**Hand-over after the visit to the framing customer**

The customer sells 1 inch T-slot aluminium framing for machine guards, benches and laboratory frames. Its users fix brackets anywhere along a profile without drilling it. It wants a kit of one button head screw and one slide-in T-nut, bagged as a pair, 500,000 kits a year.

**Profile (6105-T5 aluminium).** The mouth is 6.5 mm wide and the lips are 2.3 mm thick. The cavity behind them is 14.4 mm wide and 4.8 mm deep. Its lower walls slope in towards the floor. The customer's drawing doesn't dimension that slope, and a sample length will follow. The nut goes in from the open end.

**Bracket.** 1/8 in (3.175 mm) plate with plain holes of 5.1 to 5.6 mm. Some holes sit only 7.5 mm from the profile's cut end, where an end plate closes the slot, so nothing may stick out past the cut.

**Tools and stores.** Users carry a 1/8 in hexagon key and no spanner. The stores hold inch threads only.

**Loads.** Drivers are set to 4.5 N·m. A joint must hold 1 kN pulling the bracket straight off the profile, and at the same time 300 N along the slot without creeping.

**Room.** Panels slide past the brackets, so nothing may stand more than 3 mm above the plate.

**Surroundings.** Dry and indoors, with some vibration. Both pieces should be dark, to match the brackets.

**Cost.** Aim for 20 US cents a bagged kit at our door.

**Our means.** We are a general fastener and small hardware works. We have turning, milling, drilling and tapping, press work, cold heading, thread rolling, heat treatment and finishing. Regular suppliers provide castings, mouldings, sintered parts, springs, wire, bar and drawn sections.

The designer's answer:

**What the joint has to hold**

The drivers are set to 4.5 N·m. I add a fifth for overshoot and heavy hands, and size everything for 5.4 N·m.

The key and the bracket hole nearly choose the thread. A 1/4 in screw won't pass a 5.1 mm hole, and a standard No. 8 button head takes a smaller key. No. 10, at 4.826 mm, takes the 1/8 in key. That leaves 24 or 32 threads per inch. The fine thread has 12.9 mm² of stress area against about 11.3 mm², and it puts more turns into a thin nut. I take No. 10-32, class 2A on the screw and 2B in the nut.

With a torque coefficient of 0.2, 5.4 N·m gives 5.4 / (0.2 × 0.004826) = 5.6 kN of preload. The normal 4.5 N·m gives 4.7 kN. If all of the 1 kN pull added to that, the pieces would see 5.7 kN, which is nearly the same, so I take 5.6 kN as the design load.

For creep I take the low end. With 30% lost to scatter, 3.3 kN of preload remains. The pull takes 1 kN of it, and at a friction coefficient of 0.15 the rest holds about 340 N against the 300 N asked. The coefficient is an assumption.

**A short stack above a shallow slot**

Bracket and lips together are 3.175 + 2.3 = 5.475 mm thick, and the floor lies 4.8 mm below the lips. The screw's length has to fall between too little thread and a tip on the floor:

- A 7/16 in screw reaches 5.6 mm below the lips and hits the floor before the head seats.
- A 5/16 in screw reaches 2.5 mm, of which the point takes about 1.1 mm. Fewer than two full threads hold.
- A 3/8 in screw (9.525 mm) reaches 4.05 mm and clears the floor by 0.75 mm.

I take the 3/8 in screw. Less the point and the nut's countersink, 2.8 mm of full thread bears.

**The nut against the lips**

Thickness comes from bending. The nut is a short beam, pulled up at the thread and held down by the lips. The lever from the middle of each half of the thread to the middle of the lip contact is about 2.6 mm, so the moment is 2,800 N × 2.59 mm = 7.25 N·m. Beside the hole, 12.7 − 4.83 = 7.87 mm of length is left. At 4.2 mm thick its section modulus is 23.1 mm³, and the stress is about 315 MPa. At 3.5 mm it would be about 450 MPa, which S355 steel doesn't hold. At 4.2 mm there is also 0.6 mm of height to spare for sliding.

Width comes from the aluminium. An 11 mm nut with 0.5 mm edge radii lays 1.75 mm of flat under each lip. The mean pressure is 5,600 / (2 × 1.75 × 12.4) = 129 MPa. A 9 mm nut would have 0.75 mm a side and 300 MPa, above the roughly 240 MPa at which 6105-T5 yields. At 11 mm the cavity still leaves 3.4 mm of side room.

A plain rectangular section would need the sloping walls to be 11 mm apart right down at its underside. I bevel both lower edges 2 mm at 45°, which brings the underside to 7 mm.

The nut must also stop itself from turning, as the user has only one key. At 12.7 by 11 mm its diagonal is 16.7 mm over the rounded corners, so it jams in the 14.4 mm cavity after less than 19°. An 8 mm long nut would have a 13.6 mm diagonal and would spin.

That turn matters near the profile's end. With a central hole, the corner of a jammed nut reaches 7.7 mm from the screw's axis and sticks out past the cut. Shortening the nut to 10.4 mm cures that but raises the bending stress to about 440 MPa. I keep the length and set the hole 5.2 mm from one end. The jammed corner then reaches 6.7 mm. The user has to load the short end towards the cut. The offset also loads the lips unevenly, with a peak of about 200 MPa towards the short end. It bends the nut harder there too, at about 1.4 times the mean: some 450 MPa, which S355 doesn't hold.

**A low head with a shallow socket**

The head follows ASME B18.3: 9.144 mm across and 2.4 mm high. That leaves room for a socket 1.9 mm deep, so the key gets the standard's 1.78 mm. The socket is 3.226 mm across flats, the upper limit, so that plating doesn't close it on the key.

Preload puts 5,600 / 12.9 = 434 MPa in the thread. With about half the torque twisting the shank, the combined stress is near 560 MPa. Common stainless screws yield at about 450 MPa, so stainless is out, and it costs more. I use 42CrMo4 hardened to 39 to 44 HRC, which also keeps the shallow socket from rounding. Between the socket's corners and the fillet under the head there is about 0.86 mm of metal. That ring has roughly the thread's area and carries part of its load in shear, so it is probably the screw's weakest place, and the socket goes only 0.12 mm deeper than the key needs.

**Making a million pieces a year for cents**

*Screw.* Turning it from head-sized bar would cut away 72% of the bar along the shank. I have it cold headed from wire in two blows, with the thread rolled before hardening. Heading asks for a rounded rim, a fillet under the head and a conical socket floor. Rolling asks for a pointed tip and a thread that stops 1.2 mm short of the head. The nut never comes that near, as bracket and lips hold it 5.5 mm away.

*Nut.* One section runs from end to end, so I have S355 bar drawn with the bevels and the rounded long edges on it. Our press crops it in a die shaped to the section, with no scrap between blanks and no milling. A year's nuts take over 6 km of bar, which spreads the cost of the drawing die. The hole is drilled, countersunk and tapped in one holding from the clamping face. The countersink is 5.2 mm across, so no burr stands on the clamping face. Tumbling takes off the burr underneath.

*Finish.* Both pieces get thin black zinc plate, which suits dry rooms. The screw is hard enough to need baking afterwards against hydrogen. We buy the wire, the bar and the bags.

**Putting it together**

We bag one nut and one screw. The user puts the screw through the bracket and starts the nut two turns, wide face towards the head. That leaves about 2 mm of slack over bracket and lips. The nut slides into the slot, the bracket goes to its place, and the key tightens it.

**Check against the brief**

- **Profile:** mouth, width and depth are met. The slope is to be tested in the sample. I want the walls more than 11 mm apart down to 2.2 mm below the lips, and at least 7.3 mm apart at 4.2 mm.
- **Bracket:** the 1/8 in plate is met. Plate under about 2.4 mm lets the tip reach the floor. The plain hole is met in mild steel or aluminium. The fillet is 5.4 mm across, so it rides on a sharp 5.1 mm hole, and on a larger one if the screw stands to one side. The overlap is 2.5 mm² at most, and the edge of mild steel gives way at about three times its yield of 250 MPa. So 1.9 kN beds the head, and even the low preload is 3.3 kN. The brief doesn't name the plate's material, which is to be confirmed: plate nearly as hard as the screw would need the hole's edge broken by about 0.3 mm. The model doesn't have that broken edge.
- **Nothing past the cut at 7.5 mm:** met, if the short end faces out. The jammed nut reaches 6.7 mm from the screw's axis, or 7.1 mm from the hole's centre with the screw against the edge of a 5.6 mm hole. Loaded the wrong way round, it reaches about 8.8 mm and sticks out, so the bag needs a printed note, which isn't drawn up yet.
- **1/8 in key and inch thread:** met.
- **3 mm above the plate:** met at 2.4 mm.
- **4.5 N·m:** missed by the nut. At 5.4 N·m its mean bending stress is 315 MPa against a yield of 355 MPa, without the local peak at the hole's edge, and would reach about 370 MPa if the whole 1 kN pull came on top. The short side sees some 450 MPa, and 375 MPa even at 4.5 N·m. Before release the nut must change to a steel that yields above about 540 MPa, which covers the pull as well. At the loosest fit its thread has about 28 mm² in shear and should strip near 7.8 kN, 1.4 times the preload. That counts the screw's full length. ASME B18.3 lets it be 0.76 mm shorter, which would strip near 5.7 kN, so the drawing must hold the length closer. Both are to be tested. The nut fails before the screw.
- **Lips:** with the screw hard to one side of the mouth, the pressure at the nut's short end can pass yield and mark the lip. This stays open: the nut must be wider, if the sample's walls leave room, or the customer must say whether marks matter.
- **1 kN with 300 N along the slot:** to be tested. The sum gives about 340 N, but a friction coefficient under about 0.13 would miss the target.
- **Vibration:** to be tested. The thread's lead angle of 3.4° is well under the friction angle, but there is no locking feature. Torque should be checked after the first hours.
- **Dark, for dry rooms:** met by the black zinc.
- **20 cents:** not costed. Heading, rolling, cropping and drawn steel bar serve it.

design.py (build123d, millimetres) builds the pieces and their assembly, and ends with product, the parts list, where each made piece names the folder of its shop programs. Its other words: bodies: what moves as one, the first standing still; joints: a tree, each at 0 in the pose drawn; order: each copy with the way it comes from, and how far; show: about six seconds of the product at work; stands: false if it is held, hung or bolted down; mounted: what a wall, door or bench holds; comes_out: pulls right out; part_of: the larger machine; yearly: how many are made in a year; spec: the ratings, loads, sizes and flows of such a product; lead: screwed in along its way.

FILE: design.py
"""Button head screw No. 10-32 x 3/8 with a slide-in T-nut for 1 inch T-slot framing."""
from math import radians, tan

from build123d import *


INCH = 25.4

# Thread of both pieces: No. 10-32 UNF, right hand, 2A on the screw and 2B in the nut (ASME B1.1)
THREAD_D = 0.19 * INCH
PITCH = INCH / 32

# Screw: ASME B18.3 button head
SCREW_L = 3 / 8 * INCH
HEAD_D = 0.36 * INCH
HEAD_H = 2.4
RIM_H = 0.5
RIM_R = 0.2
DOME_R = 4.5
CROWN_D = 4.4  # flat round the socket, before the blend
CROWN_R = 1.5  # its blend into the dome
FILLET_D = 5.4  # fillet under the head
RUN_OUT = 1.5 * PITCH  # between full thread and head
POINT_D = 3.6
POINT_ANGLE = 30
SOCKET_AF = 0.127 * INCH  # takes a 1/8 in hexagon key after plating (ASME B18.3, upper limit)
SOCKET_DEPTH = 1.9  # the key engages 1.78 at least
FLOOR_ANGLE = 20  # cone of the socket's floor

# T-nut: slides in a 1 inch series T-slot, whose mouth is 6.5 and cavity 14.4 x 4.8,
# with walls that slope in to 7.3 or more at the nut's underside
NUT_L = INCH / 2
NUT_W = 11
NUT_H = 4.2
BEVEL = 2  # at 45 degrees, clears the slot's sloping walls
CORNER_R = 0.5  # long edges
END_R = 0.15  # tumbled edges of the cropped ends
HOLE_FROM_END = 5.2  # the hole is set toward one end
SINK_D = 5.2  # on the clamping face only; the thread runs out on the underside

# Clamped in use between head and nut: a 1/8 in bracket and the slot's lips
BRACKET_T = INCH / 8
LIP_T = 2.3

HOLE_Y = NUT_L / 2 - HOLE_FROM_END
FLOOR_Z = HEAD_H - SOCKET_DEPTH
GRIP = LIP_T + BRACKET_T


def point_length(shank_d):
    return (shank_d - POINT_D) / 2 / tan(radians(POINT_ANGLE))


def screw_section(shank_d):
    """Half section as (radius, height above the bearing face), for the thread or its blank."""
    shank, rim, crown = shank_d / 2, (HEAD_D / 2, RIM_H), (CROWN_D / 2, HEAD_H)
    socket = SOCKET_AF / 2
    with BuildSketch() as section:
        with BuildLine():
            Polyline(crown, (socket, HEAD_H), (socket, FLOOR_Z),
                     (0, FLOOR_Z - socket * tan(radians(FLOOR_ANGLE))),
                     (0, -SCREW_L), (POINT_D / 2, -SCREW_L), (shank, point_length(shank_d) - SCREW_L),
                     (shank, 0), (HEAD_D / 2, 0), rim)
            RadiusArc(rim, crown, -DOME_R)
        make_face()
        fillet(section.vertices().group_by(Axis.X)[-1], RIM_R)
        fillet(section.vertices().sort_by_distance(crown)[0], CROWN_R)
        fillet(section.vertices().sort_by_distance((shank, 0))[0], FILLET_D / 2 - shank)
    return section.sketch


def make_screw(shank_d=THREAD_D):
    with BuildPart() as screw:
        with BuildSketch(Plane.XZ):
            add(screw_section(shank_d))
        revolve(axis=Axis.Z)
        with BuildSketch(Plane.XY.offset(HEAD_H)):
            RegularPolygon(SOCKET_AF / 2, 6, major_radius=False)
        extrude(amount=-SOCKET_DEPTH, mode=Mode.SUBTRACT)
    return screw.part


def make_t_nut():
    with BuildPart() as nut:
        with BuildSketch(Plane.XZ) as section:
            Rectangle(NUT_W, NUT_H, align=(Align.CENTER, Align.MIN))
            chamfer(section.vertices().group_by(Axis.Y)[0], BEVEL)
            fillet(section.vertices(), CORNER_R)
        extrude(amount=NUT_L / 2, both=True)
        fillet(nut.faces().filter_by(Axis.Y).edges(), END_R)
        with Locations((0, HOLE_Y, NUT_H)):
            CounterSinkHole(THREAD_D / 2, SINK_D / 2, counter_sink_angle=90)
    return nut.part


MOUTH = (0, HOLE_Y, NUT_H)
SEAT = (0, HOLE_Y, NUT_H + GRIP)

if __name__ == "__main__":
    assembly = Compound(children=[
        Location((0, 0, 0)) * make_t_nut(),  # T-nut-1
        Location(SEAT) * make_screw(),  # Screw-1
    ])

# Degrees clockwise from the clamping depth: one turn clear of the nut, and in to the thread's run-out
WAY_OUT = SCREW_L - GRIP + PITCH
TURN_OUT = -round(360 * WAY_OUT / PITCH)
TURN_IN = round(360 * (GRIP - RUN_OUT) / PITCH)

thread = {"d": THREAD_D, "pitch": PITCH}
product = {
    "name": "Button head screw with slide-in T-nut",
    "yearly": 500000,
    "pieces": {
        "T-nut": {"folder": "t_nut", "material": "structural steel S355", "finish": "blackened steel",
                  "threads": [{**thread, "male": False, "from": MOUTH, "to": [0, HOLE_Y, 0]}]},
        "Screw": {"folder": "screw", "material": "alloy steel 42CrMo4", "finish": "blackened steel",
                  "threads": [{**thread, "male": True, "from": [0, 0, -SCREW_L], "to": [0, 0, -RUN_OUT]}]},
    },
    "bodies": {"nut": ["T-nut-1"], "screw": ["Screw-1"]},
    # The thread locks itself. In a slot the head seats on the bracket at 0, with the tip clear of the floor
    "joints": [{"name": "thread", "type": "screw", "on": "nut", "moves": "screw", "at": MOUTH, "axis": [0, 0, -1],
                "pitch": PITCH, "range": [TURN_OUT, TURN_IN], "comes_out": True}],
    "order": [{"put": ["T-nut-1"]},
              {"put": ["Screw-1"], "from": [0, 0, 1], "travel": WAY_OUT, "lead": PITCH, "at": MOUTH}],
    "show": [{"move": {"thread": TURN_OUT}, "seconds": 3},
             {"move": {"thread": 0}, "seconds": 3}],
    "part_of": "1 inch T-slot aluminium frame",
    "stands": False,
    "mounted": ["T-nut-1"],  # under the slot's lips
    "spec": {"grams": 5.4,
             # The highest seating torque, and its preload, with which the bracket pushes the head off the nut
             "loads": [{"joint": "thread", "newton_metres": 5.4},
                       {"on": "Screw-1", "newtons": 5600, "way": [0, 0, 1], "at": SEAT}],
             "mates": [["Screw-1", "10-32 UNF"], ["T-nut-1", "10-32 UNF"],
                       ["Screw-1", "hexagon key 1/8 in"], ["T-nut-1", "1 inch series slot nut"]]},
}
